School and club drone-racing teams need a ready-built racing quadcopter that the pilot flies by live video. They buy it from a catalogue, fly it outdoors on dry days at 5 to 35 °C, take off from flat ground and crash it often. A coach with hand tools and a soldering iron must be able to change a broken part.

We expect to sell 200 a year, at a direct cost of about €220 with one battery. We are a small maker of electronic and hobby products. We have a lathe, a mill, a laser cutter, printers for several plastics and a board assembly line. Suppliers offer moulding, casting, composite sheet cutting, sheet metal, rubber parts and catalogue components.

The teams already own spares and chargers, so the craft must take:

- four-cell packs of 1300 mAh, 35 × 70 × 29 mm, with an XT60 plug and a five-way XH balance plug
- 5 inch propellers with a 5 mm bore
- 5.8 GHz video antennas with an SMA plug

| Need | Target or limit |
|---|---|
| Racing class, motor to motor on the diagonal | 210 mm, within 5 mm |
| Carrying case bay, propellers and antenna fitted | 330 × 290 × 130 mm high |
| Mass ready to fly | 600 g at most |
| Thrust at full throttle | 10 N a rotor |
| Supply at full throttle | 16.8 V, 1600 W |
| Flight at racing pace | 0.06 h (3.6 min) |
| Extra load on top | 100 g recording camera |
| Pilot's camera, angle set between races | at least 10 to 40° upward |
| Video power | can be set down to 25 mW |

## Design

**What a race asks of the craft**

Four rotors at 10 N give 40 N. At the 600 g limit that is 6.8 times the weight, so hovering takes only 1.5 N a rotor and full throttle comes in bursts. At an expected 545 g the craft can pull 40 / 0.545 = 73 m/s², and everything bolted to it feels that. The 1600 W at 16.8 V means 95 A from the pack, or 24 A for each motor.

**Getting 5 inch blades past the pod**

The blades reach 63 mm from their axes. The obvious layout is a square. At the class limit of 215 mm its motors stand 152 mm apart, and only 62 mm from the front corner of a 36.8 mm wide pod at blade height, so the blades would strike it.

I stretch the layout sideways to 166.5 mm across and 131 mm fore and aft, a diagonal of 211.9 mm. The front and rear discs then clear each other by 5 mm, and the blade tips clear the pod by 3 mm. The class limit bounds this stretch, and the width over the blades, 292.5 mm, fits the 330 mm side of the case bay.

**The pack is also the foot**

A pack on the roof would take the recording camera's place, and the craft would need legs. Slung under the frame, the pack carries the craft on the ground and lifts the frame clear. The price is that the pack takes the landing knocks. A pierced lithium pack can burn, so a skid tray shields its underside and ends. It is printed in PA6, which is tougher than PETG, on its side, so that the layers run round its corners. Floor and end walls are 2.5 mm thick, and a 9 mm wide notch in the front wall lets the leads out. Four runners, 1.7 mm high, keep the 1.2 mm strap off the ground. The tray costs 14 g and 3 mm of height. The pack's long sides are still bare, so side walls for the tray must be worked out before release.

A 15 mm strap holds the pack and its tray, passing through a 3 mm high arch between the frame and a 4 mm bottom plate. Its ends are ramped, so a new strap can be pushed through from below with no screw undone.

**Arms that a small shop can afford to replace**

Carbon sheet would be stiffer, but a frame 197.5 × 162 mm with four thin arms wastes most of its blank. A mould would load its whole price on 200 craft a year. The cost aim therefore picks a one-piece printed frame.

PLA is out. I estimate that a motor warms by 15 K in flight and another 14 K in a three-second burst, which makes 64 °C on a 35 °C day, above PLA's softening point. PETG bears that, as it softens at about 80 °C.

Each arm is 12 mm wide and 10 mm deep. Its motor is about 72 mm from the edge of the centre, so 10 N × 72 mm / 200 mm³ gives 3.6 MPa. At a modulus of 2 GPa the arm bends by 0.6 mm. Printed solid with the deck down, its layers run along the arms. To save mass, only the centre is doubled by the bottom plate, and the outer half of each motor pad thins to 5 mm.

**Rotors: torque and current**

I estimate that a propeller needs 0.106 N m at 28,000 rpm to lift 10 N. That is 311 W at the shaft, or 1243 W for four, so the drives must reach 78% efficiency to stay within 1600 W.

A bought 2205 outrunner of 2300 rpm a volt gives 4.15 mN m an ampere, so 0.106 N m takes about 26 A of its 28 A. Its rated 0.06 N m corresponds to 5.7 N of lift, well above hovering. It drives the propeller directly, on two 3 × 8 × 4 mm ball bearings, and the lower one takes the thrust. Each diagonal pair turns the same way, so the torques cancel.

Four M3 × 8 screws hold each motor. Through a 0.5 mm washer and 4.6 mm of pad they reach 2.9 mm into a 3.2 mm threaded floor. At 0.25 N m a screw pulls about 420 N, and its washer presses on the PETG with 14 MPa. Warm PETG creeps under such pressure, so the clamping left at 64 °C is still to be worked out and tested.

**Controllers in the wash**

One board for all four motors would sit in the pod. I estimate a loss of 5 W for each controller in a 28 A burst, so 20 W would be shut in there. Four separate 30 A boards, 30 × 17 mm, lie on the arms, mostly under the blades, and one can be changed alone. The weakness is that they cannot carry these currents in still air, so full throttle on the bench is forbidden. A ban is easily forgotten, so each board measures its own heat and lowers its current from 80 °C, about where PETG softens, without stopping its motor.

All four controllers lie in black heat-shrink sleeves on 1 mm foam tape. A short on a bare board could start a fire, and a 22 mm sleeve would leave 4 mm open at each end, just where the solder pads are. These sleeves are 46 mm long and cover every pad, at some cost in cooling and repair time.

**Boards and wires**

A power board and a flight board stand on four M3 screws on a 30.5 mm square. The power board is clamped by nuts and spacers. The flight board carries the motion sensor, so it sits in silicone grommets.

Our line assembles these boards and the controllers. We buy the motors, propellers, camera, radios and battery. The video transmitter can be set from 25 to 200 mW.

Battery leads are 12 AWG, and a tie holds them to a tab on the power board. The supply to each controller is 18 AWG. There is no fuse, since a blown one would drop the craft. The radio disarms the motors, and pulling the XT60 plug isolates everything.

**A pod that lifts off**

Two side plates, 28 mm apart and 4.4 mm thick, are joined by a roof and a rear antenna bracket. All are PETG, printed solid, each lying on a face that needs no support under its main shape. Four screws from below hold the pod. One ten-way plug, reached through the left side, joins the camera and both radios to the flight board.

**Holding the camera's angle**

The camera hangs in a printed holder on two M3 screws. A servo would add mass for a setting that changes between races. Instead, a rubber washer at each end is squeezed from 1 to 0.8 mm.

The 10 g camera sits about 15.5 mm from the pivot, so 73 m/s² turns it with 11 N mm, and the holder adds a few more. At about 0.8 MPa in the rubber and a friction of 0.5, the two washers hold some 60 N mm. The roof stops the tilt at 8° and a buttress on the left plate stops it at 45°. The camera's leads bow over the flight board for slack.

**Building and mending**

1. Join the bottom plate to the frame with the stack screws.
2. Solder each motor to its controller on the bench, shrink the sleeve on, then fit the pair to its arm.
3. Fit the power board, then the flight board.
4. Build and wire the pod separately, screw it down and plug it in.
5. Fit the antenna before any power, check each motor's direction, then fit the propellers, the pack and its tray.

A propeller needs one nut. A motor needs four screws and three soldered joints. It also needs a new sleeve, which slides on only once the controller's four inboard leads are unsoldered from the boards. A broken arm is the bad case: the frame is one piece, so everything moves to a new one. With frequent crashes, each arm must become a separate, tougher piece screwed to the centre before release. Single arms nest closely on a sheet, so carbon is open again; material, section and joint are still to be worked out.

**Check against the brief**

The model still has the one-piece frame, and it lacks the recording camera's padded mount and the tray's side walls.

- Diagonal: met, 211.9 mm against 205 to 215 mm.
- Case bay: met, 292.5 × 257 × 114 mm with the skid tray, in 330 × 290 × 130 mm.
- Mass: to be weighed. The estimate of 545 g leaves 55 g for the new arms, camera mount and tray walls.
- Thrust of 10 N a rotor: to be tested, along with each motor's current, since 26 A of 28 A rests on an estimated torque.
- 16.8 V and 1600 W: to be tested, since it rests on the 78% efficiency, and for bursts only. The XT60 plug is rated 60 A and sees 95 A. That stays open: its maker must confirm 95 A for a burst, or the teams be asked for a larger plug or a lower current.
- Flight time: to be tested. At an estimated average of 260 W, 0.06 h takes 15.6 Wh of the pack's 19.2 Wh.
- Recording camera: missed. The roof carries the load in flight: 0.1 kg × 73 m/s² = 7.3 N, over the 39 mm between its screws and pins, puts under 5 MPa in its 2 mm sheet, against 45 MPa. But a cable tie stands 3.4 mm above it, so a padded mount is still needed before release. Its size and fastening are to be worked out once the teams name their camera, whose size the brief doesn't give. A strap can't simply go round the roof, since the video transmitter hangs there.
- Camera tilt: range met, 8 to 45°; its grip is to be tested.
- Video power: met, 25 mW at the lowest setting.
- Packs, propellers and antennas: met; the 70 mm pack lies in a 71 mm tray, the 5 mm bores go on 5 mm studs, and the XT60 and SMA plugs find their mates.
- Dry weather, 5 to 35 °C: motor and controller heat, the controllers' heat limit and the motor screws' clamping, to be tested on a hot day.
- Repair with hand tools and an iron: partly missed. A broken arm means a new frame and a full rebuild; the other parts can be changed singly.
- Crashes: missed with these arms. The new arms and the skid tray are to be drop-tested. At 45 MPa an arm breaks under about 125 N at the motor, bent by 8 mm. That takes 125 × 8 / 2 = 500 N mm, which the 5.3 N craft gains in a fall of 0.1 m onto one arm.
- Cost: still to be added up against €220, with the skid tray, sleeves and new arms. Printing without moulds and catalogue motors serve it.

design.py (build123d, millimetres) builds the pieces and their assembly, and ends with product, the parts list, where each made piece names the folder of its shop programs. Its other words: bodies: what moves as one, the first standing still; joins: how the copies of a body hold; joints: a tree, each at 0 in the pose drawn; holds_by: the pair that keeps a setting, or hand, or load; loose: taken away before the rest moves; stops: copies that meet at the end of a range; cables: drawn only; order: each copy with the way it comes from, and how far; show: about six seconds of the product at work; yearly: how many are made in a year; spec: the ratings, loads, sizes and flows of such a product; drives: what moves each axis; tools: tool points with their payload; balances: it walks, flies, swims or balances. Part 1 of 2:

FILE: design.py
"""FPV racing quadcopter, 210 mm, on a printed frame. The nose points to -y and the craft's left is +x."""
import math

from build123d import *


UP = (Align.CENTER, Align.CENTER, Align.MIN)
DOWN = (Align.CENTER, Align.CENTER, Align.MAX)

# M3 hardware
M3, M3_CLEAR, M3_SINK = 3, 3.4, 6.2
NUT_FLATS, NUT_H, LOCK_NUT_H = 5.5, 2.4, 4
WASHER_BORE, WASHER_D, WASHER_T = 3.2, 7, 0.5  # ISO 7089
INSERT_D, INSERT_L, INSERT_HOLE = 4, 4, 6.5
SQUEEZE = 0.2  # of a rubber washer's thickness, set by its screw or nut

# Battery and strap
PACK_W, PACK_L, PACK_H, PACK_WRAP = 35, 70, 29.3, 0.3
PACK_Y = 2
CELL_L, CELL_COUNT = 63, 4
STRAP_W, STRAP_T = 15, 1.2
STRAP_WAY, STRAP_BEVEL, STRAP_RAMP = 3, 2.5, (16, 22, 25.5)  # height of the strap's passage, and where its ramps begin, meet and end
GRIP_W, GRIP_L, GRIP_T = 22, 46, 1.5
SKID_T, SKID_RUNNER, SKID_R, SKID_PLAY = 2.5, 1.7, 1.5, 0.5  # the tray under the pack; its runners keep the strap off the ground
SKID_NOTCH_W, SKID_NOTCH_Z = 9, 8  # the pack's leads leave here
PACK_Z = SKID_RUNNER + SKID_T

# Frame and bottom plate
TRACK, WHEELBASE = 166.5, 131  # the blades clear the pod by 3 mm, and each other by 5
ARM_L = math.hypot(TRACK, WHEELBASE) / 2
ARM_ANGLE = math.degrees(math.atan2(WHEELBASE, TRACK))
ARM_W, ARM_FLARE, FRAME_T = 12, 30, 10
PAD_D, PAD_T, PAD_RAMP = 31, 5, 6
RELIEF_D, RELIEF_H = 8, 2.4  # room for the shaft's clip
AIR_CHANNEL_W = 4.4
MOTOR_SCREW_L, MOTOR_SEAT = 8, 4.6  # the pad under each washer, in whole layers; at 0.25 N m it bears 14 MPa
MOTOR_GRIP = MOTOR_SEAT + WASHER_T
CENTRE_W, CENTRE_L, CENTRE_R = 54, 57, 3
TAIL_W, TAIL_Y = 38, 34
CENTRE_WINDOW = 20
PLATE_T = 4
PLATE_SINK = 2.6
PLATE_Z = PACK_Z + PACK_H + GRIP_T
FRAME_Z = PLATE_Z + PLATE_T
DECK = FRAME_Z + FRAME_T

# Arms, in the order of the motors: heading, sense of the rotor (1 is anticlockwise), angle of one blade, controller's centre along the arm
ARM_NAMES = ["rear right", "front right", "front left", "rear left"]
HEADINGS = [180 - ARM_ANGLE, 180 + ARM_ANGLE, -ARM_ANGLE, ARM_ANGLE]
SENSES = [-1, 1, -1, 1]
BLADE_ANGLES = [-129, -167, 177, -136]
ESC_AT = [55] * 4

# Motor 2205, bought whole and balanced; heights from its foot. The foot is the standard 16 x 19 cross of M3 holes
MOTOR_HOLES = [(d / 2 * math.cos(math.radians(a)), d / 2 * math.sin(math.radians(a))) for d, a in ((16, 45), (19, 135), (16, 225), (19, 315))]
BASE_D, BASE_H, BASE_FLOOR, BASE_DISH = 27.4, 4.6, 3.2, 24.8
BASE_GROOVES, BASE_GROOVE_W, BASE_GROOVE_D = (1.2, 2.9), 0.7, 26.6
BASE_VENT_R, BASE_VENT_D = 9, 4
BASE_VENTS = [(BASE_VENT_R, 0), (0, BASE_VENT_R), (0, -BASE_VENT_R)]
NOTCH_W, NOTCH_Z, NOTCH_X, NOTCH_R = 6.4, 1.6, -8, 1.5
TUBE_D, TUBE_TOP, TUBE_STEP, SHOULDER_D = 9.96, 11.6, 7, 11.5
BEARING_BORE, BEARING_D, BEARING_W, RACE_D = 3, 8, 4, 4.4  # 693ZZ
BEARING_SEAT = BEARING_D - 0.012  # light press
STATOR_D, STATOR_H = 22, 5
STATOR_BORE, STATOR_Z, TEETH = 10, 5.5, 12
BELL_D, RING_BORE, RING_Z, RING_H = 27.9, 25.9, 5, 7
MAGNETS, MAGNET_T, MAGNET_H, MAGNET_ARC, BOND = 14, 1.7, 5, 22, 0.02
SPIGOT_D, SPIGOT_Z = RING_BORE + 0.01, 10.5  # pressed into the ring and bonded
COMB_T, COMB_H, COMB_PLAY = 1.4, 2.5, 0.1  # the spigot's teeth space the magnets, to within that many degrees
BELL_Z, SEAT_Z = RING_Z + RING_H, 17.3
BELL_CONE = [(BELL_D / 2, 12.5), (12, 17), (11.6, SEAT_Z)]
BELL_ROOM, BELL_CEILING, BELL_HUB, BELL_HUB_Z = 22.2, 16, 7, 12.4
WINDOWS, WINDOW_L, WINDOW_H, WINDOW_Z, WINDOW_FLOOR = 6, 8.5, 3, 14.4, 9.8
STUD_D, STUD_PITCH, STUD_TOP, THREAD_Z, STUD_CHAMFER, STUD_DIMPLE, STUD_ROOT = 5, 0.8, 31.5, 23, 0.5, 1.2, 0.3  # M5 propeller seat, through the nut's nylon
SHAFT_D, SHAFT_Z, SHAFT_TOP = BEARING_BORE - 0.01, -1.9, 16  # it slides in the bearings, and ends below the stud's root
SHAFT_HOLE = SHAFT_D - 0.006  # a light press, bonded
SHIM_T, END_PLAY = 0.2, 0.1  # the shim is picked to leave this play
CLIP_T, CLIP_GROOVE, CLIP_GROOVE_W = 0.6, 2.3, 0.65  # DIN 6799 2.3
CLIP_Z = -SHIM_T - END_PLAY - CLIP_T
LEAD_D, LEAD_PITCH, LEAD_Z = 1.6, 1.75, 2.85

# Propeller, 5 inch, bought in both hands, with three cambered blades whose chords have 3 inches of pitch
# Rows: radius, leading edge (across, height), trailing edge (across, height), thickness
HUB_D, HUB_H, HUB_BORE, HUB_DRAFT, HUB_EDGE, BLADES = 14, 7.5, 5.02, 0.6, 0.6, 3
HUB_CORES, HUB_CORE_D, HUB_CORE_R, HUB_CORE_H = 6, 1.9, 4.75, 5.5
BLADE_CAMBER, TRAILING_T, BLADE_BLEND = 0.03, 0.25, 0.4
BLADE_ROWS = [(3.5, 4.6, 5.7, -3.8, 1.0, 2.8), (8, 6.3, 6.2, -4.7, 0.8, 2.4), (13, 8.1, 6.6, -6.3, 0.5, 2.0), (18, 9.1, 6.8, -7.3, -0.2, 1.8),
              (24, 9.6, 6.9, -7.0, -0.2, 1.6), (32, 9.7, 6.9, -6.0, 1.0, 1.4), (40, 9.5, 6.8, -4.8, 2.4, 1.2), (48, 8.8, 6.7, -3.3, 3.6, 1.0),
              (54, 7.3, 6.4, -2.3, 4.3, 0.8), (58, 5.2, 6.0, -1.7, 4.7, 0.65), (60.7, 3.2, 5.6, -1.3, 4.9, 0.5), (63, 0.7, 5.2, -1.0, 5.0, 0.35)]
PROP_NUT_FLANGE, PROP_NUT_FLATS, PROP_NUT_THREAD, PROP_NUT_H = 11.3, 8, 5, 6.7

# Pod, heights from the deck. Places under the roof are (along the slope from the crown, above the roof's top)
POD_GAP, SIDE_T, NOSE_Y = 28, 4.4, -56
CROWN_Y, CROWN_H, SLOPE = -33.5, 40.4, 11
PIVOT = (-33, 36.3)
ROOF_SCREW, ROOF_PIN, BRACKET_SCREW = (13.5, -3.5), (52.7, -2.8), (66, -8.7)
ROOF_T, ROOF_END = 2, 55.5
ROOF_RIB = 1.4
PIN_D, PIN_L, PIN_IN = 2, 8, 5
FOOT_X, FOOT_YS, FOOT_BOSS, FOOT_W, FOOT_H = 14.2, (-24.3, 29.2), 2.7, 8.4, 8
FOOT_NUT_Z, FOOT_SCREW_L = 2.6, 20
FOOT_POCKET = 5.7  # the nut slides in from the inner face, and the pocket's hexagon end centres it
TIE_AT, TIE_W, TIE_T = 34.4, 2.5, 1
BRACKET_T, BRACKET_DROP, BRACKET_TAB = 7, 8.5, 2.5
BRACKET_PIN, BRACKET_PIN_L, EAR_T, EAR_R = (-6, 4.4), 6, 3.6, 2.6  # a dowel in each ear clocks the bracket; its place is from the screws

# Camera, heights along the lens from the plane of the pivot. The lens is M12 x 0.5
TILT, TILT_LOW, TILT_HIGH = 30, 8, 45
STOP_W, STOP_L, STOP_H, STOP_REACH = 2.4, 8, 4.2, 22.2
LENS_DROP, LENS_THREAD = 14.7, 12
HOLDER_T, HOLDER_RING, HOLDER_NECK, HOLDER_WAIST, HOLDER_SLIT = 7.4, 22, 13, 25, 1.4
FRICTION_BORE, FRICTION_D, FRICTION_T = 3.2, 7, 1  # a rubber washer at each knuckle keeps the tilt
HOLDER_W = POD_GAP - 2 * FRICTION_T * (1 - SQUEEZE)
CAMERA_W, CAMERA_L, CAMERA_NOSE, CAMERA_BOARD_Z = 22, 11, 1.8, -13.5
PLUG_W, PLUG_H, PLUG_L, PLUG_PITCH, PLUG_Y = 5.5, 3.2, 4.2, 1.25, 7  # three-way plug on the camera's back
LOCK_RING_T, LENS_D, LENS_FRONT, CAP_D, CAP_L, CAP_WALL, CAP_GRIP = 1.7, 14, 11.2, 15.4, 4.5, 0.8, 0.08

# Boards. The stack is the standard 30.5 mm square of M3 holes
BOARD_T, STACK, STACK_HOLE, STACK_BOARD, FC_BOARD, STACK_R = 1.6, 30.5, 3.2, 36, 37, 2.5
PDB_T, SPACER_H, STACK_SCREW_L = 2, 8, 35
GROMMET_D, GROMMET_NECK, GROMMET_FLANGE, GROMMET_SET = 6, 4, 2.5, 2.25  # the flight board touches only these; a flange's height free and set
PDB_Z = DECK + NUT_H
FC_Z = PDB_Z + PDB_T + SPACER_H + GROMMET_SET
POWER_HOLE, SIGNAL_HOLE, BATTERY_HOLE = 2, 0.9, 3.8
ESC_L, ESC_W, ESC_T, ESC_PITCH = 30, 17, 1.2, 5.7
ESC_PHASES = [(13, k * ESC_PITCH) for k in (-1, 0, 1)]
ESC_PLUS, ESC_MINUS, ESC_SIGNAL, ESC_RETURN = (-13, -5.4), (-13, 5.4), (-13.5, -1.1), (-13.5, 1.1)
PDB_TAB_X, PDB_TAB_W, LEAD_TIE_X = -31, 19, -28.8
PDB_BATTERY = [(-23, -4.6), (-23, 4.6)]  # plus, minus
PDB_PLUS = [(-9.2, 15), (-15, -2.4), (15, -2.4), (9.2, 15)]
PDB_MINUS = [(-15, 8.2), (-15, -8.2), (15, -8.2), (15, 8.2)]
PDB_OUT = [(x, -16) for x in (3.3, 1.1, -1.1, -3.3)]  # 5 V, ground, battery sense, 9 V
FC_EDGE = FC_BOARD / 2 - 1.8
FC_POWER = [(x, FC_EDGE) for x, _ in PDB_OUT]
FC_SIGNALS, FC_RETURNS = ([(-FC_EDGE, y), (-FC_EDGE, -y), (FC_EDGE, -y), (FC_EDGE, y)] for y in (10, 7.8))
CAPACITOR_D, CAPACITOR_L, CAPACITOR_XS, CAPACITOR_Y, CAPACITOR_PITCH, CAPACITOR_HOLE_Y = 8, 12, (-4.2, 4.2), 21, 3.5, 16
PDB_CAPS = [[(x + math.copysign(CAPACITOR_PITCH / 2, x) * side, CAPACITOR_HOLE_Y) for side in (1, -1)] for x in CAPACITOR_XS]  # plus, minus
# One JST SH plug under the flight board's left edge joins the whole pod: camera (3 ways), video transmitter (4) and receiver (3)
SH_WAYS, SH_PITCH, SH_W, SH_L, SH_H, SH_NOSE, SH_GRIP, SH_WIRE_D = 10, 1, 12, 4.25, 2.9, 3, 2, 0.8
SH_X = FC_BOARD / 2 - 0.7
SUPPLY_D, SIGNAL_D, PACK_LEAD_D, BALANCE_D = 2.3, 1.1, 4.2, 1.6  # 18, 28, 12 and 22 AWG

# Sleeves, tape and radios
TAPE = (10, 14, 1)
FOAM_T = TAPE[2]
SLEEVE_T, SLEEVE_UNDER, SLEEVE_AT, SLEEVE_GRIP = 0.4, 1.6, 57.5, 0.1
BLACK_SLEEVE = (46, 2.6)  # length, which covers every solder pad, and room over the board
ESC_Z = FOAM_T + SLEEVE_T + SLEEVE_UNDER
VTX_AT, VTX_W, VTX_L, VTX_H = 29, 22, 20, 4.5
RECEIVER_AT, RECEIVER_W, RECEIVER_L = (3, 48), 10, 15

# Antennas. The socket is SMA, 1/4-36
SMA_X, SMA_UP, SMA_D, SMA_PITCH, SMA_FLATS = -4, 3.7, 6.35, 0.706, 8
SMA_NUT_AT, SMA_NUT_L, SMA_END, BOOT_END = 6.5, 8, 11.5, 35
SOCKET_NUT_T = 2
SMA_WALL, SMA_RING, SMA_CHEEK = 3, 10.4, 2.3  # the wall that the socket passes through, and the height of its pocket's cheeks over the axis
SMA_CORNER = SMA_FLATS / math.sqrt(3)
COAX_D, COAX_BEND, COAX_TURN, COAX_RUN = 3.8, 11, 72, 16
HEAD_D, HEAD_H, HEAD_NECK, HEAD_LEAN, HEAD_SWING = 33, 12, 9, 24, 187
AERIAL_X, AERIAL_DROP, AERIAL_D, AERIAL_RISE, AERIAL_ROOT, AERIAL_BEND, AERIAL_TURN = -10.5, 5.3, 3.4, 16, 12, 180, 20

# Plugs: XT60, and JST XH with five ways
XT_W, XT_H, XT_PITCH, XT_GRIP, XT_SHROUD, XT_NOSE = 16, 8, 7.2, 8, 16, 7.5
XT_AT, XT_ROLL = (-27.3, -25, 22.5), 46
XH_WAYS, XH_PITCH, XH_L, XH_H, XH_RIB = 5, 2.5, 7.5, 4, 1
XT_SLEEVE_D, XT_SLEEVE_L = 5.1, 9
XH_AT, XH_YAW, XH_DIP = (3.6, -56.5), -10, 22

ROOF = Pos(0, CROWN_Y, DECK + CROWN_H) * Rot(-SLOPE, 0, 0)
BRACKET = ROOF * Pos(0, *BRACKET_SCREW)
SMA = BRACKET * Pos(SMA_X, 0, SMA_UP) * Rot(-90, 0, 0)
AERIAL = Pos(AERIAL_X, -BRACKET_T / 2, -AERIAL_DROP - 1) * Rot(AERIAL_RISE - 90, 0, 0)
OPTIC = Pos(0, PIVOT[0], DECK + PIVOT[1]) * Rot(90 - TILT, 0, 0) * Pos(0, -LENS_DROP, 0)
ARMS = [Pos(0, 0, DECK) * Rot(0, 0, a) for a in HEADINGS]
MOTORS = [arm * Pos(ARM_L, 0, 0) for arm in ARMS]
ROTORS = [Pos(motor.position) * Rot(0, 0, a) for motor, a in zip(MOTORS, BLADE_ANGLES)]
ESCS = [arm * Pos(u, 0, ESC_Z) * (Pos(0, 0, ESC_T) * Rot(180, 0, 0) if abs(a) < 90 else Pos()) for arm, u, a in zip(ARMS, ESC_AT, HEADINGS)]
PACK = Pos(0, PACK_Y, PACK_Z)
SH = Pos(SH_X, 0, FC_Z - SH_H / 2) * Rot(90, 90, 0)
XT = Pos(XT_AT) * Rot(0, XT_ROLL, 0) * Rot(-90, 0, 0)
XH = Pos(*XH_AT, XH_L * math.sin(math.radians(XH_DIP)) + (XH_H / 2 + XH_RIB) * math.cos(math.radians(XH_DIP))) * Rot(0, 0, XH_YAW) * Rot(90 + XH_DIP, 0, 0)
STACK_HOLES = [(x * STACK / 2, y * STACK / 2) for x in (-1, 1) for y in (-1, 1)]
FEET = [(x * FOOT_X, y) for x in (-1, 1) for y in FOOT_YS]


def on_side(along, above):
    """A place under the roof, as (y, height over the deck) on a side plate."""
    spot = (ROOF * Pos(0, along, above)).position
    return spot.Y, spot.Z - DECK


def turned(profile):
    """The solid of an outline of (radius, height) points about z."""
    with BuildPart() as part:
        with BuildSketch(Plane.XZ):
            with BuildLine():
                Polyline(*profile, close=True)
            make_face()
        revolve(axis=Axis.Z)
    return part.part


def ring(bore, outside, height):
    return turned([(bore / 2, 0), (outside / 2, 0), (outside / 2, height), (bore / 2, height)])


def arc_block(outer, thickness, height, angle):
    """A piece of a ring, from the x axis round by that angle."""
    with BuildPart() as block:
        with BuildSketch(Plane.XZ):
            with Locations((outer - thickness / 2, height / 2)):
                Rectangle(thickness, height)
        revolve(axis=Axis.Z, revolution_arc=angle)
    return block.part


def rounded(corners):
    """A face through (x, y, radius) corners."""
    with BuildSketch() as face:
        with BuildLine():
            Polyline(*[c[:2] for c in corners], close=True)
        make_face()
        for x, y, radius in corners:
            if radius:
                fillet(face.vertices().sort_by_distance((x, y, 0))[0], radius)
    return face.sketch


# ---------------------------------------------------------------- Frame

def centre_outline():
    with BuildSketch() as outline:
        RectangleRounded(CENTRE_W, CENTRE_L, CENTRE_R)
        with Locations((0, TAIL_Y / 2)):
            RectangleRounded(TAIL_W, TAIL_Y, CENTRE_R)
    return outline.sketch


def arm_body():
    """One arm about its motor's axis; it runs toward -x."""
    seat = FRAME_T - MOTOR_SEAT
    with BuildPart() as arm:
        with BuildSketch() as plan:
            Rectangle(ARM_L - CENTRE_WINDOW, ARM_W, align=(Align.MAX, Align.CENTER))
            Circle(PAD_D / 2)
            fillet(plan.vertices().filter_by(lambda v: -PAD_D < v.X < 0 and abs(v.Y) > 1), ARM_FLARE)
        extrude(amount=FRAME_T)
        with BuildSketch(Plane.XZ):
            Polygon((0, 0), (PAD_D, 0), (PAD_D, FRAME_T - PAD_T), (PAD_RAMP, FRAME_T - PAD_T), align=None)
        extrude(amount=PAD_D, both=True, mode=Mode.SUBTRACT)
        with Locations((0, 0, FRAME_T)):
            Cylinder(RELIEF_D / 2, RELIEF_H, align=DOWN, mode=Mode.SUBTRACT)
        with Locations(*MOTOR_HOLES):
            Cylinder(M3_CLEAR / 2, FRAME_T, align=UP, mode=Mode.SUBTRACT)
            Cylinder(WASHER_D / 2 + 0.2, seat, align=UP, mode=Mode.SUBTRACT)
        # Air reaches the motor's cooling holes from a channel under the pad, which runs through the counterbores
        with Locations(Rot(0, 0, -135)):
            add(arc_block(BASE_VENT_R + AIR_CHANNEL_W / 2, AIR_CHANNEL_W, seat, 270), mode=Mode.SUBTRACT)
        with Locations(*BASE_VENTS):
            Cylinder(BASE_VENT_D / 2, FRAME_T, align=UP, mode=Mode.SUBTRACT)
    return arm.part


def strap_passage():
    """An arch through which a strap is pushed from below, over the bottom plate, whose top is z = 0. It flares at the frame's window."""
    (crown, knee, mouth), edge, window = STRAP_RAMP, PACK_W / 2, CENTRE_WINDOW / 2
    half = [(window, STRAP_WAY + 2), (window + 3, STRAP_WAY), (crown, STRAP_WAY), (knee, 0), (mouth, -PLATE_T), (edge, -PLATE_T), (edge, -STRAP_BEVEL), (edge - STRAP_BEVEL, 0)]
    with BuildPart() as passage:
        with BuildSketch(Plane.XZ.offset(-PACK_Y)):
            with BuildLine():
                Polyline(*half, *[(-x, z) for x, z in half[::-1]], close=True)
            make_face()
        extrude(amount=STRAP_W / 2 + 1, both=True)
    return passage.part


def make_frame():
    with BuildPart() as frame:
        extrude(centre_outline(), FRAME_T)
        with Locations(*[Rot(0, 0, a) * Pos(ARM_L, 0, 0) for a in HEADINGS]):
            add(arm_body())
        with BuildSketch():
            RectangleRounded(CENTRE_WINDOW, 2 * CENTRE_WINDOW, CENTRE_R)
            with Locations(*STACK_HOLES, *FEET):
                Circle(M3_CLEAR / 2)
        extrude(amount=FRAME_T, mode=Mode.SUBTRACT)
        add(strap_passage(), mode=Mode.SUBTRACT)
    return frame.part


def make_bottom_plate():
    with BuildPart() as plate:
        extrude(centre_outline(), PLATE_T)
        with Locations(*STACK_HOLES, *FEET):
            Cylinder(M3_CLEAR / 2, PLATE_T, align=UP, mode=Mode.SUBTRACT)
            Cylinder(M3_SINK / 2, PLATE_SINK, align=UP, mode=Mode.SUBTRACT)
        with Locations((0, 0, PLATE_T)):
            add(strap_passage(), mode=Mode.SUBTRACT)
    return plate.part


# ---------------------------------------------------------------- Pod

def side_plate():
    """As on the left: its inner face is x = 0, and the deck is z = 0."""
    toe, (front, rear) = -CENTRE_L / 2 - 0.2, FOOT_YS
    outline = [(toe, 0, 0), (toe, -4, 0), (-30.6, -4, 0), (NOSE_Y, 27, 4), (NOSE_Y, 39.4, 3.5), (CROWN_Y, CROWN_H, 0), (*on_side(59, 0), 1),
               (33.4, 20, 2), (33.4, 0, 0), (rear - FOOT_W / 2, 0, 0), (rear - FOOT_W / 2, FOOT_H, 0), (26.6, FOOT_H + 2, 0), (26.6, 19, 2),
               (*on_side(56.5, -5.6), 2), (*on_side(20, -6.2), 4), (-28, 15, 2), (-28, FOOT_H, 0), (front + FOOT_W / 2, FOOT_H, 0), (front + FOOT_W / 2, 0, 0)]
    windows = [[(-52, 28.3, 2), (-37.7, 12.2, 1), (-37.7, 35.8, 1), (-52, 35.2, 2.5)], [(-33.5, 17.5, 0.8), (-23, 30.8, 0.8), (-33.5, 32.6, 0.8)]]
    with BuildPart() as plate:
        extrude(Plane.YZ * rounded(outline), SIDE_T, dir=(1, 0, 0))
        for window in windows:
            extrude(Plane.YZ * rounded(window), SIDE_T, dir=(1, 0, 0), mode=Mode.SUBTRACT)
        with BuildSketch(Plane.YZ):
            with Locations(PIVOT, on_side(*ROOF_SCREW), on_side(*BRACKET_SCREW)):
                Circle(M3 / 2 + 0.1)
            with Locations(on_side(*ROOF_PIN)):
                Circle(PIN_D / 2 + 0.1)
        extrude(amount=SIDE_T, mode=Mode.SUBTRACT)
        with BuildSketch(Plane.YZ):
            with Locations(on_side(BRACKET_SCREW[0] + BRACKET_PIN[0], BRACKET_SCREW[1] + BRACKET_PIN[1])):
                Circle(PIN_D / 2 + 0.05)
        extrude(amount=BRACKET_PIN_L / 2 + 0.2, mode=Mode.SUBTRACT)
        # Each foot is thickened inward round a captive lock nut, and bevelled where the camera swings past
        with Locations(*[(-FOOT_BOSS / 2, y, 0) for y in FOOT_YS]):
            Box(FOOT_BOSS, FOOT_W, FOOT_H, align=UP)
        chamfer(plate.edges().filter_by(Axis.Y).group_by(Axis.X)[0].group_by(Axis.Z)[-1], 0.9)
        with Locations(*[(FOOT_X - POD_GAP / 2, y, 0) for y in FOOT_YS]):
            Cylinder(M3_CLEAR / 2 + 0.1, FOOT_H + 2, align=UP, mode=Mode.SUBTRACT)
        with BuildSketch(Plane.XY.offset(FOOT_NUT_Z)):
            with Locations(*[(FOOT_X - POD_GAP / 2, y) for y in FOOT_YS]):
                RegularPolygon(FOOT_POCKET / 2, 6, major_radius=False)
                Rectangle(FOOT_POCKET, FOOT_POCKET, align=(Align.MAX, Align.CENTER))
        extrude(amount=LOCK_NUT_H + 0.3, mode=Mode.SUBTRACT)
    return plate.part


def make_left_plate():
    """It carries the buttress that the camera's front meets at its steepest tilt."""
    stop = Pos(0, *PIVOT) * Rot(90 - TILT_HIGH, 0, 0) * Pos(0, -STOP_REACH, -HOLDER_T / 2 - CAMERA_NOSE)
    with BuildPart() as plate:
        add(side_plate())
        with BuildSketch(Plane(stop * Rot(90, 0, 0))):
            Polygon((0, 0), (0, STOP_L), (-STOP_H, 2), (-STOP_H, 0), align=None)
        extrude(amount=STOP_W / 2, both=True)
    return plate.part


def make_right_plate():
    with BuildPart() as plate:
        add(mirror(side_plate(), Plane.YZ, mode=Mode.PRIVATE))
    return plate.part


def end_holes(width, spot, diameter, depth):
    """Blind holes from both ends of a cross piece, at spot (y, z)."""
    with BuildPart() as holes:
        with Locations(*[Pos(side * width / 2, *spot) * Rot(0, -90 * side, 0) for side in (-1, 1)]):
            Cylinder(diameter / 2, depth, align=UP)
    return holes.part


def make_roof():
    """Its top is z = 0, and y runs down the slope from the crown."""
    (along, above), lug = ROOF_SCREW, ROOF_END - ROOF_PIN[0]
    nose = along + above
    with BuildPart() as roof:
        extrude(Plane.YZ * rounded([(nose, -1.6, 1), (nose + 1.6, 0, 1), (ROOF_END, 0, 0), (ROOF_END, -ROOF_T, 0), (along - above, -ROOF_T, 0),
                                    (along - above, 2 * above, 3), (nose, 2 * above, 3)]), POD_GAP / 2, both=True)
        with Locations(*[(side * (POD_GAP - PIN_IN - 1) / 2, ROOF_PIN[0], 0) for side in (-1, 1)]):
            Box(PIN_IN + 1, 2 * lug, 2 * lug, align=DOWN)
        with Locations(*[(side * (POD_GAP - ROOF_RIB) / 2, (along + ROOF_PIN[0]) / 2, 0) for side in (-1, 1)]):
            Box(ROOF_RIB, ROOF_PIN[0] - along, 2 * lug, align=DOWN)
        add(end_holes(POD_GAP, ROOF_SCREW, INSERT_D, INSERT_HOLE), mode=Mode.SUBTRACT)
        add(end_holes(POD_GAP, ROOF_PIN, PIN_D + 0.1, PIN_IN), mode=Mode.SUBTRACT)
        with Locations(*[(side * (VTX_W + TIE_T) / 2, TIE_AT, 0) for side in (-1, 1)]):
            Box(TIE_T + 0.8, TIE_W + 0.7, ROOF_T, align=DOWN, mode=Mode.SUBTRACT)
    return roof.part


def make_antenna_bracket():
    """The rear cross piece, about its screws: a closed bore and a hexagon pocket for the antenna socket, a tab for its tie, two dowelled ears, and a hole for the aerial tube."""
    half, (pin_y, pin_z) = BRACKET_T / 2, BRACKET_PIN
    wall, floor = Plane.XZ.offset(SMA_WALL - half), SMA_UP - SMA_CORNER - 0.1
    ear = rounded([(0, -half, 0), (0, half, 0), (pin_y + EAR_R - 1, pin_z + EAR_R, 1), (pin_y - EAR_R, pin_z + EAR_R, 2), (pin_y - EAR_R, pin_z - EAR_R, 2), (-half, -half, 0)])
    with BuildPart() as bracket:
        with Locations((0, 0, half)):
            Box(POD_GAP, BRACKET_T, half + BRACKET_DROP + 1, align=DOWN)
        chamfer(bracket.edges().filter_by(Axis.X), 1)
        for side in (-1, 1):
            extrude(Plane.YZ.offset(side * POD_GAP / 2) * ear, EAR_T, dir=(-side, 0, 0))
        with Locations((SMA_X, 0, SMA_UP + SMA_CHEEK)):
            Box(SMA_FLATS + 5, BRACKET_T, 2 * SMA_CHEEK, align=DOWN)
        with BuildSketch(wall):
            with Locations((SMA_X, SMA_UP)):
                Circle(SMA_RING / 2)
        extrude(amount=-SMA_WALL)
        with Locations((SMA_X, -half - BRACKET_TAB / 2, floor)):
            Box(SMA_FLATS, BRACKET_TAB, 2.4, align=DOWN)
        with BuildSketch(wall):
            with Locations((SMA_X, SMA_UP)):
                RegularPolygon(SMA_FLATS / 2 + 0.1, 6, major_radius=False, rotation=30)
        extrude(amount=BRACKET_T - SMA_WALL, mode=Mode.SUBTRACT)
        with Locations(Pos(SMA_X, 0, SMA_UP) * Rot(90, 0, 0)):
            Cylinder(SMA_D / 2 + 0.1, BRACKET_T, mode=Mode.SUBTRACT)
        add(end_holes(POD_GAP, (0, 0), INSERT_D, INSERT_L + 0.5), mode=Mode.SUBTRACT)
        add(end_holes(POD_GAP, BRACKET_PIN, PIN_D + 0.1, EAR_T), mode=Mode.SUBTRACT)
        with Locations(AERIAL):
            Cylinder(AERIAL_D / 2 + 0.1, 3 * BRACKET_T, mode=Mode.SUBTRACT)
    return bracket.part


def make_camera_holder():
    """A split ring round the lens, hung from two knuckles."""
    half = HOLDER_T / 2
    with BuildPart() as holder:
        with BuildSketch(Plane.XY.offset(-half)):
            with BuildLine():
                belly = CenterArc((0, 0), HOLDER_RING / 2, -90, 90 + HOLDER_WAIST)
                throat = Line(belly @ 1, belly @ 1 + (belly % 1) * 3.5)
                scoop = TangentArc(throat @ 1, (HOLDER_NECK / 2 + 1.5, LENS_DROP - half), tangent=throat % 1)
                Polyline(scoop @ 1, (HOLDER_NECK / 2 + 1.5, LENS_DROP), (0, LENS_DROP))
                mirror(about=Plane.YZ)
            make_face()
        extrude(amount=HOLDER_T)
        extrude(Plane.YZ * Pos(LENS_DROP, 0) * rounded([(-half, -half, 0), (half - 2, -half, 0), (half, 2 - half, 1), (half, half, 3), (-half, half, 0)]), HOLDER_W / 2, both=True)
        Cylinder(LENS_THREAD / 2 + 0.1, HOLDER_T, mode=Mode.SUBTRACT)
        Box(HOLDER_SLIT, 2 * LENS_DROP, HOLDER_T, align=(Align.CENTER, Align.MIN, Align.CENTER), mode=Mode.SUBTRACT)
        add(end_holes(HOLDER_W, (LENS_DROP, 0), INSERT_D, INSERT_HOLE), mode=Mode.SUBTRACT)
    return holder.part


# ---------------------------------------------------------------- Motor

def make_motor_base():
    r, seat, step = BASE_D / 2, BEARING_SEAT / 2, TUBE_STEP / 2
    grooves = [p for z in BASE_GROOVES for p in ((r, z), (BASE_GROOVE_D / 2, z), (BASE_GROOVE_D / 2, z + BASE_GROOVE_W), (r, z + BASE_GROOVE_W))]
    with BuildPart() as base:
        add(turned([(seat + 0.3, 0), (r - 0.3, 0), (r, 0.3), *grooves, (r, BASE_H), (BASE_DISH / 2, BASE_H), (BASE_DISH / 2, BASE_FLOOR),
                    (SHOULDER_D / 2, BASE_FLOOR), (SHOULDER_D / 2, STATOR_Z), (TUBE_D / 2, STATOR_Z), (TUBE_D / 2, TUBE_TOP - 0.3), (TUBE_D / 2 - 0.3, TUBE_TOP),
                    (seat + 0.3, TUBE_TOP), (seat, TUBE_TOP - 0.3), (seat, TUBE_TOP - BEARING_W), (step, TUBE_TOP - BEARING_W), (step, BEARING_W),
                    (seat, BEARING_W), (seat, 0.3)]))
        with Locations(*MOTOR_HOLES):
            Cylinder(M3 / 2, BASE_FLOOR, align=UP, mode=Mode.SUBTRACT)
        with Locations(*BASE_VENTS):
            Cylinder(BASE_VENT_D / 2, BASE_FLOOR, align=UP, mode=Mode.SUBTRACT)
        with BuildSketch(Plane.XY.offset(NOTCH_Z)):
            with Locations((NOTCH_X, 0)):
                RectangleRounded(r, NOTCH_W, NOTCH_R, align=(Align.MAX, Align.CENTER))
        extrude(amount=BASE_H, mode=Mode.SUBTRACT)
    return base.part


def make_bell():
    """The same for both hands of thread."""
    stud, hole, pitch = STUD_D / 2, SHAFT_HOLE / 2, 360 / MAGNETS
    with BuildPart() as bell:
        add(turned([(0, STUD_TOP - STUD_DIMPLE), (STUD_DIMPLE, STUD_TOP), (stud - STUD_CHAMFER, STUD_TOP), (stud, STUD_TOP - STUD_CHAMFER), (stud, SEAT_Z + STUD_ROOT),
                    (stud + STUD_ROOT, SEAT_Z), *BELL_CONE[::-1], (BELL_D / 2, BELL_Z),
                    (SPIGOT_D / 2, BELL_Z), (SPIGOT_D / 2, SPIGOT_Z), (BELL_ROOM / 2, SPIGOT_Z), (BELL_ROOM / 2, BELL_CEILING),
                    (BELL_HUB / 2, BELL_CEILING), (BELL_HUB / 2, BELL_HUB_Z), (RACE_D / 2, BELL_HUB_Z), (RACE_D / 2, TUBE_TOP), (hole + 0.1, TUBE_TOP),
                    (hole + 0.1, BELL_HUB_Z), (hole, BELL_HUB_Z), (hole, SHAFT_TOP), (0, SHAFT_TOP)]))
        with PolarLocations(0, MAGNETS, MAGNET_ARC + COMB_PLAY):
            with Locations((0, 0, SPIGOT_Z - COMB_H)):
                add(arc_block(SPIGOT_D / 2, COMB_T, COMB_H, pitch - MAGNET_ARC - 2 * COMB_PLAY))
        for k in range(WINDOWS):
            with BuildSketch(Plane.YZ.rotated((0, 0, 360 / WINDOWS * k)).offset(WINDOW_FLOOR)):
                with Locations((0, WINDOW_Z)):
                    SlotOverall(WINDOW_L, WINDOW_H)
            extrude(amount=BELL_D / 2, mode=Mode.SUBTRACT)
    return bell.part


def make_flux_ring():
    bore, r = RING_BORE / 2, BELL_D / 2
    return turned([(bore, 0), (r - 0.2, 0), (r, 0.2), (r, RING_H), (bore + 0.2, RING_H), (bore, RING_H - 0.2)])


def make_motor_shaft():
    r, top, groove = SHAFT_D / 2, SHAFT_TOP, CLIP_Z
    return turned([(0, SHAFT_Z), (r - 0.3, SHAFT_Z), (r, SHAFT_Z + 0.3), (r, groove), (CLIP_GROOVE / 2, groove), (CLIP_GROOVE / 2, groove + CLIP_GROOVE_W),
                   (r, groove + CLIP_GROOVE_W), (r, top - 0.3), (r - 0.3, top), (0, top)])


def make_stator_core():
    with BuildPart() as core:
        with BuildSketch():
            Circle(STATOR_D / 2)
            Circle(STATOR_D / 2 - 0.7, mode=Mode.SUBTRACT)
            with PolarLocations(STATOR_D / 2, TEETH, 180 / TEETH):
                Rectangle(3, 1.3, mode=Mode.SUBTRACT)
            with PolarLocations(8.2, TEETH):
                Rectangle(4.8, 1.6)
            Circle(STATOR_BORE / 2 + 1.2)
            Circle(STATOR_BORE / 2, mode=Mode.SUBTRACT)
        extrude(amount=STATOR_H)
    return core.part


def make_stator_winding():
    """Twelve coils, linked by their crossover wires under the core."""
    with BuildPart() as coil:
        for radius, width, over in ((6.5, 3.1, 1), (9.9, 4.6, 1.5)):
            with BuildSketch(Plane.YZ.offset(radius)):
                with Locations((0, STATOR_H / 2)):
                    RectangleRounded(width, STATOR_H + 2 * over, over)
        loft()
        Box(STATOR_D, 1.6, STATOR_H, align=UP, mode=Mode.SUBTRACT)
    with BuildPart() as winding:
        with PolarLocations(0, TEETH):
            add(coil.part)
        with Locations((0, 0, -0.8)):
            add(ring(13.6, 15, 0.6))
    return winding.part


def make_lead_sleeve():
    with BuildPart() as sleeve:
        with BuildSketch(Plane.YZ.offset(-11)):
            with Locations((0, LEAD_Z)):
                RectangleRounded(NOTCH_W - 0.1, 2 * (LEAD_Z - NOTCH_Z), 0.8)
                RectangleRounded(2 * LEAD_PITCH + LEAD_D + 0.3, LEAD_D + 0.2, 0.6, mode=Mode.SUBTRACT)
        extrude(amount=-6)
    return sleeve.part


def make_magnet():
    return arc_block(RING_BORE / 2 - BOND, MAGNET_T, MAGNET_H, MAGNET_ARC)


def make_outer_race():
    shield, lip, r = RACE_D / 2 + 0.05, BEARING_D / 2 - 0.65, BEARING_D / 2
    return turned([(shield, 0.3), (lip, 0.3), (lip, 0), (r, 0), (r, BEARING_W), (lip, BEARING_W), (lip, BEARING_W - 0.3), (shield, BEARING_W - 0.3)])


def make_shaft_clip():
    with BuildPart() as clip:
        Cylinder(3, CLIP_T, align=UP)
        Cylinder(CLIP_GROOVE / 2, CLIP_T, align=UP, mode=Mode.SUBTRACT)
        Box(3, 1.94, CLIP_T, align=(Align.MIN, Align.CENTER, Align.MIN), mode=Mode.SUBTRACT)
    return clip.part


# ---------------------------------------------------------------- Propeller

def blade_section(row):
    """An aerofoil: the NACA four-digit thickness about a parabolic mean line, with a round nose and a fine trailing edge."""
    radius, lead_y, lead_z, trail_y, trail_z, thickness = row
    lead, chord = Vector(radius, lead_y, lead_z), Vector(0, trail_y - lead_y, trail_z - lead_z)
    upward, points, steps = Vector(0, chord.Z, -chord.Y).normalized(), [], range(-8, 9)
    for step in steps:
        p = (step / steps[-1]) ** 2
        form = 2.969 * math.sqrt(p) - 1.26 * p - 3.516 * p ** 2 + 2.843 * p ** 3 - 1.036 * p ** 4
        half = ((thickness - 0.3 * TRAILING_T) * form + TRAILING_T * p) / 2
        points.append(lead + chord * p + upward * (4 * BLADE_CAMBER * chord.length * p * (1 - p) + math.copysign(half, step)))
    return Face(Wire([Edge.make_spline(points, parameters=list(steps)), Edge.make_line(points[-1], points[0])]))


HUB_LEAN = HUB_H * math.tan(math.radians(HUB_DRAFT))


def propeller_blade():
    with BuildPart() as blade:
        loft([blade_section(row) for row in BLADE_ROWS])
    return blade.part


def propeller_hub():
    with BuildPart() as hub:
        Cone(HUB_D / 2, HUB_D / 2 - HUB_LEAN, HUB_H, align=UP)
        fillet(hub.edges().sort_by(Axis.Z)[-1], HUB_EDGE)
    return hub.part


def hub_hollows():
    """The bore, and the blind holes that keep the hub's walls even."""
    with BuildPart() as hollows:
        Cylinder(HUB_BORE / 2, HUB_H, align=UP)
        Cone(HUB_BORE / 2 + STUD_ROOT + 0.1, HUB_BORE / 2, STUD_ROOT + 0.1, align=UP)
        with PolarLocations(HUB_CORE_R, HUB_CORES):
            Cone(HUB_CORE_D / 2, HUB_CORE_D / 2 - HUB_LEAN, HUB_CORE_H, align=UP)
    return hollows.part


def make_ccw_propeller():
    with BuildPart() as propeller:
        add(propeller_hub())
        with PolarLocations(0, BLADES):
            add(propeller_blade())
        fillet(propeller.edges(Select.NEW).filter_by(GeomType.BSPLINE), BLADE_BLEND)
        add(hub_hollows(), mode=Mode.SUBTRACT)
    return propeller.part


def make_cw_propeller():
    with BuildPart() as propeller:
        add(mirror(make_ccw_propeller(), Plane.XZ, mode=Mode.PRIVATE))
    return propeller.part


def make_prop_nut():
    flats = PROP_NUT_FLATS / 2
    with BuildPart() as nut:
        with BuildSketch():
            RegularPolygon(flats, 6, major_radius=False)
        extrude(amount=PROP_NUT_THREAD)
        add(turned([(0, 0), (flats + 1, 0), (flats + 1, PROP_NUT_THREAD - 0.7), (flats - 0.1, PROP_NUT_THREAD), (0, PROP_NUT_THREAD)]), mode=Mode.INTERSECT)
        add(turned([(0, 0), (PROP_NUT_FLANGE / 2, 0), (PROP_NUT_FLANGE / 2, 0.8), (flats - 0.1, 1.7), (flats - 0.1, PROP_NUT_H - 0.5), (flats - 0.6, PROP_NUT_H),
                    (flats - 0.8, PROP_NUT_H), (flats - 0.8, PROP_NUT_THREAD), (0, PROP_NUT_THREAD)]))
        Cylinder(STUD_D / 2, PROP_NUT_H, align=UP, mode=Mode.SUBTRACT)
    return nut.part


# ---------------------------------------------------------------- Boards, sleeves and tape

def drilled_board(outline, thickness, holes):
    with BuildPart() as board:
        extrude(outline, thickness)
        for diameter, spots in holes.items():
            with Locations(*spots):
                Cylinder(diameter / 2, thickness, align=UP, mode=Mode.SUBTRACT)
    return board.part


def square_corners(length, width, radius):
    return [(x * length / 2, y * width / 2, radius) for x, y in ((-1, -1), (1, -1), (1, 1), (-1, 1))]


ESC_OUTLINE = square_corners(ESC_L, ESC_W, 0.5)
FC_OUTLINE = square_corners(FC_BOARD, FC_BOARD, STACK_R)
PDB_OUTLINE = square_corners(STACK_BOARD, STACK_BOARD, STACK_R) + [
    (-STACK_BOARD / 2, PDB_TAB_W / 2, 1), (PDB_TAB_X, PDB_TAB_W / 2, 1.5), (PDB_TAB_X, -PDB_TAB_W / 2, 1.5), (-STACK_BOARD / 2, -PDB_TAB_W / 2, 1)]


def make_speed_controller():
    return drilled_board(rounded(ESC_OUTLINE), ESC_T, {POWER_HOLE: [*ESC_PHASES, ESC_PLUS, ESC_MINUS], SIGNAL_HOLE: [ESC_SIGNAL, ESC_RETURN]})


def make_power_board():
    return drilled_board(rounded(PDB_OUTLINE), PDB_T, {STACK_HOLE: STACK_HOLES, BATTERY_HOLE: PDB_BATTERY, POWER_HOLE: PDB_PLUS + PDB_MINUS, SIGNAL_HOLE: PDB_OUT + sum(PDB_CAPS, [])})


def make_flight_board():
    return drilled_board(rounded(FC_OUTLINE), BOARD_T, {GROMMET_NECK: STACK_HOLES, SIGNAL_HOLE: FC_POWER + FC_SIGNALS + FC_RETURNS})


def make_grommet():
    """The board's underside is z = 0."""
    bore, neck, r, top = M3 / 2, GROMMET_NECK / 2, GROMMET_D / 2, BOARD_T + GROMMET_FLANGE
    return turned([(bore, -GROMMET_FLANGE), (r - 0.4, -GROMMET_FLANGE), (r, 0.4 - GROMMET_FLANGE), (r, 0), (neck, 0), (neck, BOARD_T), (r, BOARD_T), (r, top - 0.4), (r - 0.4, top), (bore, top)])


def pod_plug_nose(less=0):
    """It lies toward the board, and two ribs key it."""
    with BuildSketch() as nose:
        with Locations((0, 0.3)):
            Rectangle(SH_W - 1.2 - less, 1.5 - less)
        with Locations(*[(side * (SH_W / 2 - 0.9), -0.7) for side in (-1, 1)]):
            Rectangle(0.6 - less, 0.8 - less)
    return nose.sketch


def make_pod_socket():
    """Its mouth is z = 0."""
    with BuildPart() as socket:
        Box(SH_W, SH_H, SH_L, align=DOWN)
        extrude(pod_plug_nose(0.04), -SH_NOSE, mode=Mode.SUBTRACT)
    return socket.part


def make_pod_plug():
    with BuildPart() as plug:
        Box(SH_W - 1, SH_H - 0.1, SH_GRIP, align=UP)
        with Locations((0, 0, SH_GRIP)):
            Box(SH_W + 0.4, SH_H - 0.1, 0.8, align=DOWN)
            with GridLocations(SH_PITCH, 0, SH_WAYS, 1):
                Box(SH_WIRE_D + 0.05, 1.2, 1.5, align=DOWN, mode=Mode.SUBTRACT)
        extrude(pod_plug_nose(), -SH_NOSE)
    return plug.part


def make_sleeve(length, over):
    """Heat-shrink tube, as shrunk on a controller whose underside is z = 0."""
    half, top = ESC_W / 2 - SLEEVE_GRIP, ESC_T + over
    room = rounded([(-half, -SLEEVE_UNDER, 1.4), (half, -SLEEVE_UNDER, 1.4), (half, top, over - 0.4), (-half, top, over - 0.4)])
    with BuildPart() as sleeve:
        with BuildSketch(Plane.YZ):
            add(room)
            offset(amount=SLEEVE_T)
            add(room, mode=Mode.SUBTRACT)
        extrude(amount=length / 2, both=True)
    return sleeve.part


def make_pad(length, width, thickness):
    with BuildPart() as pad:
        with BuildSketch():
            RectangleRounded(length, width, 1)
        extrude(amount=thickness)
    return pad.part


def make_tape_pad():
    return make_pad(*TAPE)


def make_battery_pad():
    return make_pad(GRIP_W, GRIP_L, GRIP_T)


def make_capacitor():
    """It lies on foam tape behind the power board, whose underside is z = 0, with its leads bent down into it."""
    height = DECK + FOAM_T + CAPACITOR_D / 2 - PDB_Z
    with BuildPart() as capacitor:
        with Locations(Pos(0, CAPACITOR_Y, height) * Rot(-90, 0, 0)):
            Cylinder(CAPACITOR_D / 2, CAPACITOR_L, align=UP)
        fillet(capacitor.edges().filter_by(GeomType.CIRCLE), 0.6)
        for x, y in [(side * CAPACITOR_PITCH / 2, CAPACITOR_HOLE_Y) for side in (-1, 1)]:
            with BuildLine() as lead:
                FilletPolyline((x, y, -0.5), (x, y, height), (x, CAPACITOR_Y + 1, height), radius=0.8)
            with BuildSketch(Plane.XY.offset(-0.5)):
                with Locations((x, y)):
                    Circle(0.3)
            sweep(path=lead.line)
    return capacitor.part


def make_transmitter():
    """It hangs from z = 0 by its board, with the screening can, which sheds its heat, facing down into the air that passes through the pod."""
    with BuildPart() as transmitter:
        Box(VTX_W, VTX_L, 1, align=DOWN)
        with Locations((0, 0, -1)):
            Box(VTX_W - 4, VTX_L - 4, VTX_H - 1, align=DOWN)
    return transmitter.part


def make_receiver():
    with BuildPart() as receiver:
        Box(RECEIVER_W, RECEIVER_L, 1, align=DOWN)
        with Locations((0, -2.5, -1), (0, 3.5, -1)):
            Box(5, 5, 1.2, align=DOWN)
    return receiver.part


def band(inside, thickness, width):
    """A closed strap of that thickness round a face, about the face's plane."""
    with BuildPart() as strap:
        with BuildSketch():
            add(inside)
            offset(amount=thickness)
            add(inside, mode=Mode.SUBTRACT)
        extrude(amount=width / 2, both=True)
    return strap.part


def make_roof_tie():
    """It arches over the roof, whose top is y = 0, and passes under the transmitter."""
    half, low = VTX_W / 2, -ROOF_T - FOAM_T - VTX_H
    with BuildSketch() as inside:
        with BuildLine():
            Polyline((-half, 0.1), (-half, low + VTX_H - 1), (2 - half, low), (half - 2, low), (half, low + VTX_H - 1), (half, 0.1))
            ThreePointArc((half, 0.1), (0, 2.4), (-half, 0.1))
        make_face()
    with BuildPart() as tie:
        add(band(inside.sketch, TIE_T, TIE_W))
        with Locations((5 - half, low - TIE_T / 2, 0)):
            Box(4.5, 3.5, 4.5, align=(Align.CENTER, Align.MAX, Align.CENTER))
    return tie.part


def make_socket_tie():
    """It loops over the antenna socket, whose axis is z, and under the bracket's tab."""
    half, low = SMA_FLATS / 2 + 1.2, SMA_CORNER + 2.5
    with BuildSketch() as inside:
        with BuildLine():
            Polyline((-half, 0), (-half, low), (half, low), (half, 0))
            ThreePointArc((half, 0), (0, -SMA_CORNER - 0.1), (-half, 0))
        make_face()
    with BuildPart() as tie:
        add(band(inside.sketch, TIE_T, TIE_W - 0.5))
        with Locations((0, low + TIE_T / 2, -0.8)):
            Box(4, 3, 3.6, align=(Align.CENTER, Align.MIN, Align.CENTER))
    return tie.part

def make_lead_tie():
    """It binds the battery leads down on the power board's tab, whose underside is y = 0."""
    half, top = PDB_TAB_W / 2, PDB_T + PACK_LEAD_D
    with BuildPart() as tie:
        add(band(rounded([(-half, 0, 0), (half, 0, 0), (half, top + 0.2, 2), (-half, top + 0.2, 2)]), TIE_T, TIE_W))
        with Locations((-half - TIE_T / 2, PDB_T, -1)):
            Box(3.5, 4.5, 4.5, align=(Align.MAX, Align.CENTER, Align.CENTER))
    return tie.part


# ---------------------------------------------------------------- Camera and antennas

def make_camera_case():
    nose, front = -HOLDER_T / 2, -HOLDER_T / 2 - CAMERA_NOSE
    with BuildPart() as case:
        with BuildSketch(Plane.XY.offset(front)):
            RectangleRounded(CAMERA_W, CAMERA_W, 2)
        extrude(amount=-CAMERA_L)
        with Locations((0, 0, nose)):
            Cylinder(7.5, CAMERA_NOSE, align=DOWN)
            Cylinder(LENS_THREAD / 2, CAMERA_NOSE + 5, align=DOWN, mode=Mode.SUBTRACT)
        with Locations((0, 0, front - 5)):
            Box(CAMERA_W - 3, CAMERA_W - 3, CAMERA_L - 6, align=DOWN, mode=Mode.SUBTRACT)
        with Locations((0, PLUG_Y, CAMERA_BOARD_Z)):
            Box(PLUG_W - 0.04, PLUG_H - 0.04, PLUG_L, align=DOWN, mode=Mode.SUBTRACT)
    return case.part


def make_camera_plug():
    with BuildPart() as plug:
        Box(PLUG_W, PLUG_H, PLUG_L, align=DOWN)
        chamfer(plug.edges().group_by(Axis.Z)[-1], 0.3)
        with Locations((0, 0, -PLUG_L)):
            with GridLocations(PLUG_PITCH, 0, 3, 1):
                Box(1, 1.6, 1.5, align=UP, mode=Mode.SUBTRACT)
    return plug.part


def make_camera_board():
    with BuildPart() as board:
        Box(CAMERA_W - 3, CAMERA_W - 3, 1, align=UP)
        with Locations((0, 0, 1)):
            Box(8, 8, 1.4, align=UP)
    return board.part


def knurled(body, diameter, start, height):
    with BuildPart() as part:
        add(body)
        with Locations((0, 0, start)):
            with PolarLocations(diameter / 2 + 0.1, 24):
                Cylinder(0.5, height, align=UP, mode=Mode.SUBTRACT)
    return part.part


def make_lens():
    neck = HOLDER_T / 2 + LOCK_RING_T + 0.3
    return knurled(turned([(0, -9.5), (LENS_THREAD / 2, -9.5), (LENS_THREAD / 2, neck), (LENS_D / 2, neck), (LENS_D / 2, LENS_FRONT),
                           (LENS_D / 2 - 1.5, LENS_FRONT), (LENS_D / 2 - 2, LENS_FRONT - 0.6), (0, LENS_FRONT - 0.2)]), LENS_D, neck, 1.6)


def make_lock_ring():
    return knurled(ring(LENS_THREAD, CAP_D, LOCK_RING_T), CAP_D, 0, LOCK_RING_T)


def make_lens_cap():
    r, bore, low = CAP_D / 2, (LENS_D - CAP_GRIP) / 2, CAP_WALL - CAP_L
    return turned([(0, 0), (bore, 0), (bore, low), (r, low), (r, CAP_WALL - 0.2), (r - 0.2, CAP_WALL), (r - 0.8, CAP_WALL), (r - 1, CAP_WALL - 0.2), (0, CAP_WALL - 0.2)])


def make_antenna_socket():
    """Along z from the middle of the bracket: crimp tail, hexagon and threaded barrel."""
    shoulder = BRACKET_T / 2 - SMA_WALL
    body = shoulder + BRACKET_T / 2 + BRACKET_TAB
    with BuildPart() as socket:
        with BuildSketch(Plane.XY.offset(shoulder)):
            RegularPolygon(SMA_FLATS / 2, 6, major_radius=False, rotation=30)
        extrude(amount=-body)
        with Locations((0, 0, shoulder)):
            Cylinder(SMA_D / 2, SMA_END - shoulder, align=UP)
            Cylinder(1.5, body + 1.5, align=DOWN)
    return socket.part


def make_antenna_plug():
    with BuildPart() as plug:
        with BuildSketch():
            RegularPolygon(SMA_FLATS / 2, 6, major_radius=False, rotation=20)
        extrude(amount=SMA_NUT_L)
        add(turned([(SMA_D / 2, 0), (SMA_FLATS / 2 - 0.1, 0), (SMA_FLATS / 2 + 1, 1), (SMA_FLATS / 2 + 1, SMA_NUT_L - 1), (SMA_FLATS / 2 - 0.1, SMA_NUT_L),
                    (0, SMA_NUT_L), (0, SMA_END - SMA_NUT_AT), (SMA_D / 2, SMA_END - SMA_NUT_AT)]), mode=Mode.INTERSECT)
    return plug.part


def make_antenna_boot():
    start = SMA_NUT_AT + SMA_NUT_L
    return turned([(COAX_D / 2, start), (3.3, start), (3.3, start + 10), (2.9, start + 10.5), (3.1, start + 11.5), (2.8, start + 12.5), (2.5, BOOT_END), (COAX_D / 2, BOOT_END)])


def bent(start, radius, turn):
    """Where a rod that runs up z to start, and then bends toward -y, ends."""
    return Pos(0, -radius, start) * Rot(turn, 0, 0) * Pos(0, radius, 0)


HEAD = bent(BOOT_END, COAX_BEND, COAX_TURN) * Pos(0, 0, COAX_RUN) * Rot(0, 0, HEAD_SWING) * bent(0, COAX_BEND, HEAD_LEAN)


def make_antenna_coax():
    knee = bent(BOOT_END, COAX_BEND, COAX_TURN)
    with BuildPart() as coax:
        with BuildLine() as way:
            Line((0, 0, SMA_NUT_AT + SMA_NUT_L), (0, 0, BOOT_END))
            TangentArc((0, 0, BOOT_END), knee.position, tangent=(0, 0, 1))
            run = Line(knee.position, (knee * Pos(0, 0, COAX_RUN)).position)
            TangentArc(run @ 1, HEAD.position, tangent=run % 1)
            Line(HEAD.position, (HEAD * Pos(0, 0, HEAD_NECK)).position)
        with BuildSketch(Plane.XY.offset(SMA_NUT_AT + SMA_NUT_L)):
            Circle(COAX_D / 2)
        sweep(path=way.line)
    return coax.part


def make_antenna_head():
    r, top = HEAD_D / 2, HEAD_NECK + HEAD_H
    return turned([(COAX_D / 2, 0), (2.9, 0), (3.1, HEAD_NECK - 1.5), (4.5, HEAD_NECK - 0.3), (r - 1.2, HEAD_NECK), (r - 1.2, HEAD_NECK + 0.4), (r - 0.9, HEAD_NECK + 0.4),
                   (r - 0.9, HEAD_NECK), (r - 0.3, HEAD_NECK), (r, HEAD_NECK + 0.4), (r, top - 0.8), (r - 0.8, top), (0, top), (0, top - 1), (r - 1, top - 1),
                   (r - 1, HEAD_NECK + 1.2), (COAX_D / 2, HEAD_NECK + 1.2)])


def make_antenna_element():
    return turned([(0, HEAD_NECK), (COAX_D / 2, HEAD_NECK), (COAX_D / 2, HEAD_NECK + 4), (13, HEAD_NECK + 4), (13, HEAD_NECK + 4.6), (1, HEAD_NECK + 4.6),
                   (1, HEAD_NECK + 8), (13, HEAD_NECK + 8), (13, HEAD_NECK + 8.6), (0, HEAD_NECK + 8.6)])


def make_aerial_tube():
    with BuildPart() as tube:
        with BuildLine() as way:
            Line((0, 0, 0), (0, 0, AERIAL_ROOT))
            TangentArc((0, 0, AERIAL_ROOT), bent(AERIAL_ROOT, AERIAL_BEND, AERIAL_TURN).position, tangent=(0, 0, 1))
        with BuildSketch():
            Circle(AERIAL_D / 2)
            Circle(0.9, mode=Mode.SUBTRACT)
        sweep(path=way.line)
    return tube.part


# ---------------------------------------------------------------- Battery

def make_pack_wrap():
    with BuildPart() as room:
        with Locations((0, 0, PACK_WRAP)):
            Box(PACK_W - 2 * PACK_WRAP, PACK_L - 2 * PACK_WRAP, PACK_H - 2 * PACK_WRAP, align=UP)
        fillet(room.edges(), 2.5 - PACK_WRAP)
    with BuildPart() as wrap:
        Box(PACK_W, PACK_L, PACK_H, align=UP)
        fillet(wrap.edges(), 2.5)
        add(room.part, mode=Mode.SUBTRACT)
        with BuildSketch(Plane.XZ.offset(PACK_L / 2)):
            with Locations((1.5, PACK_H / 2)):
                RectangleRounded(25, 17, 6)
            with Locations((PACK_W / 2 - 3, PACK_H / 2 + 1)):
                RectangleRounded(10, 17, 2)
        extrude(amount=-3, mode=Mode.SUBTRACT)
    return wrap.part


CELL_T = (PACK_H - 2 * PACK_WRAP) / CELL_COUNT


def make_cell():
    """A pouch and its two tabs; its front face is y = 0."""
    with BuildPart() as cell:
        Box(PACK_W - 2 * PACK_WRAP, CELL_L, CELL_T, align=(Align.CENTER, Align.MIN, Align.CENTER))
        fillet(cell.edges(), 2.3)
        with Locations((-7, 0, 0), (7, 0, 0)):
            Box(8, 1.5, 0.3, align=(Align.CENTER, Align.MAX, Align.CENTER))
    return cell.part


def make_end_tape():
    """Filament tape over the tab board; its outer face is y = 0."""
    with BuildPart() as tape:
        with Locations((-2.7, 0, 0)):
            Box(24, 0.8, PACK_H - 6, align=(Align.CENTER, Align.MIN, Align.CENTER))
        with Locations(*[(-12.5 + 1.4 * k, 0, 0) for k in range(16)]):
            Box(0.4, 0.3, PACK_H - 8, align=(Align.CENTER, Align.MIN, Align.CENTER), mode=Mode.SUBTRACT)
    return tape.part


def make_strap():
    """In the xy plane, with the floor at y = 0; its hook end laps the left side."""
    half = [(PACK_W / 2, SKID_RUNNER, SKID_R), (PACK_W / 2, FRAME_Z - STRAP_BEVEL, 0), (PACK_W / 2 - STRAP_BEVEL, FRAME_Z, 0)]
    with BuildPart() as strap:
        add(band(rounded([*half, *[(-x, y, r) for x, y, r in half[::-1]]]), STRAP_T, STRAP_W))
        with Locations((PACK_W / 2 + STRAP_T, PACK_H / 2 + 2, 0)):
            Box(2 * STRAP_T, PACK_H - 8, STRAP_W)
    return strap.part


def make_skid_tray():
    """The pack stands on z = 0, between two end walls, and the strap passes under the floor between the runners."""
    half, end, gap = PACK_W / 2, PACK_L / 2 + SKID_PLAY + SKID_T, STRAP_W / 2 + 0.5
    with BuildPart() as tray:
        extrude(Plane.XZ * rounded([(half, -SKID_T, SKID_R), (half, 0, 0), (-half, 0, 0), (-half, -SKID_T, SKID_R)]), end, both=True)
        with Locations(*[(0, side * (end - SKID_T / 2), 0) for side in (-1, 1)]):
            Box(PACK_W, SKID_T, PACK_H, align=UP)
        with Locations((half, -end, SKID_NOTCH_Z)):
            Box(SKID_NOTCH_W, SKID_T, PACK_H, align=(Align.MAX, Align.MIN, Align.MIN), mode=Mode.SUBTRACT)
        with Locations(*[(x * 12, y * (end + gap) / 2, -SKID_T) for x in (-1, 1) for y in (-1, 1)]):
            Box(5, end - gap, SKID_RUNNER, align=DOWN)
    return tray.part
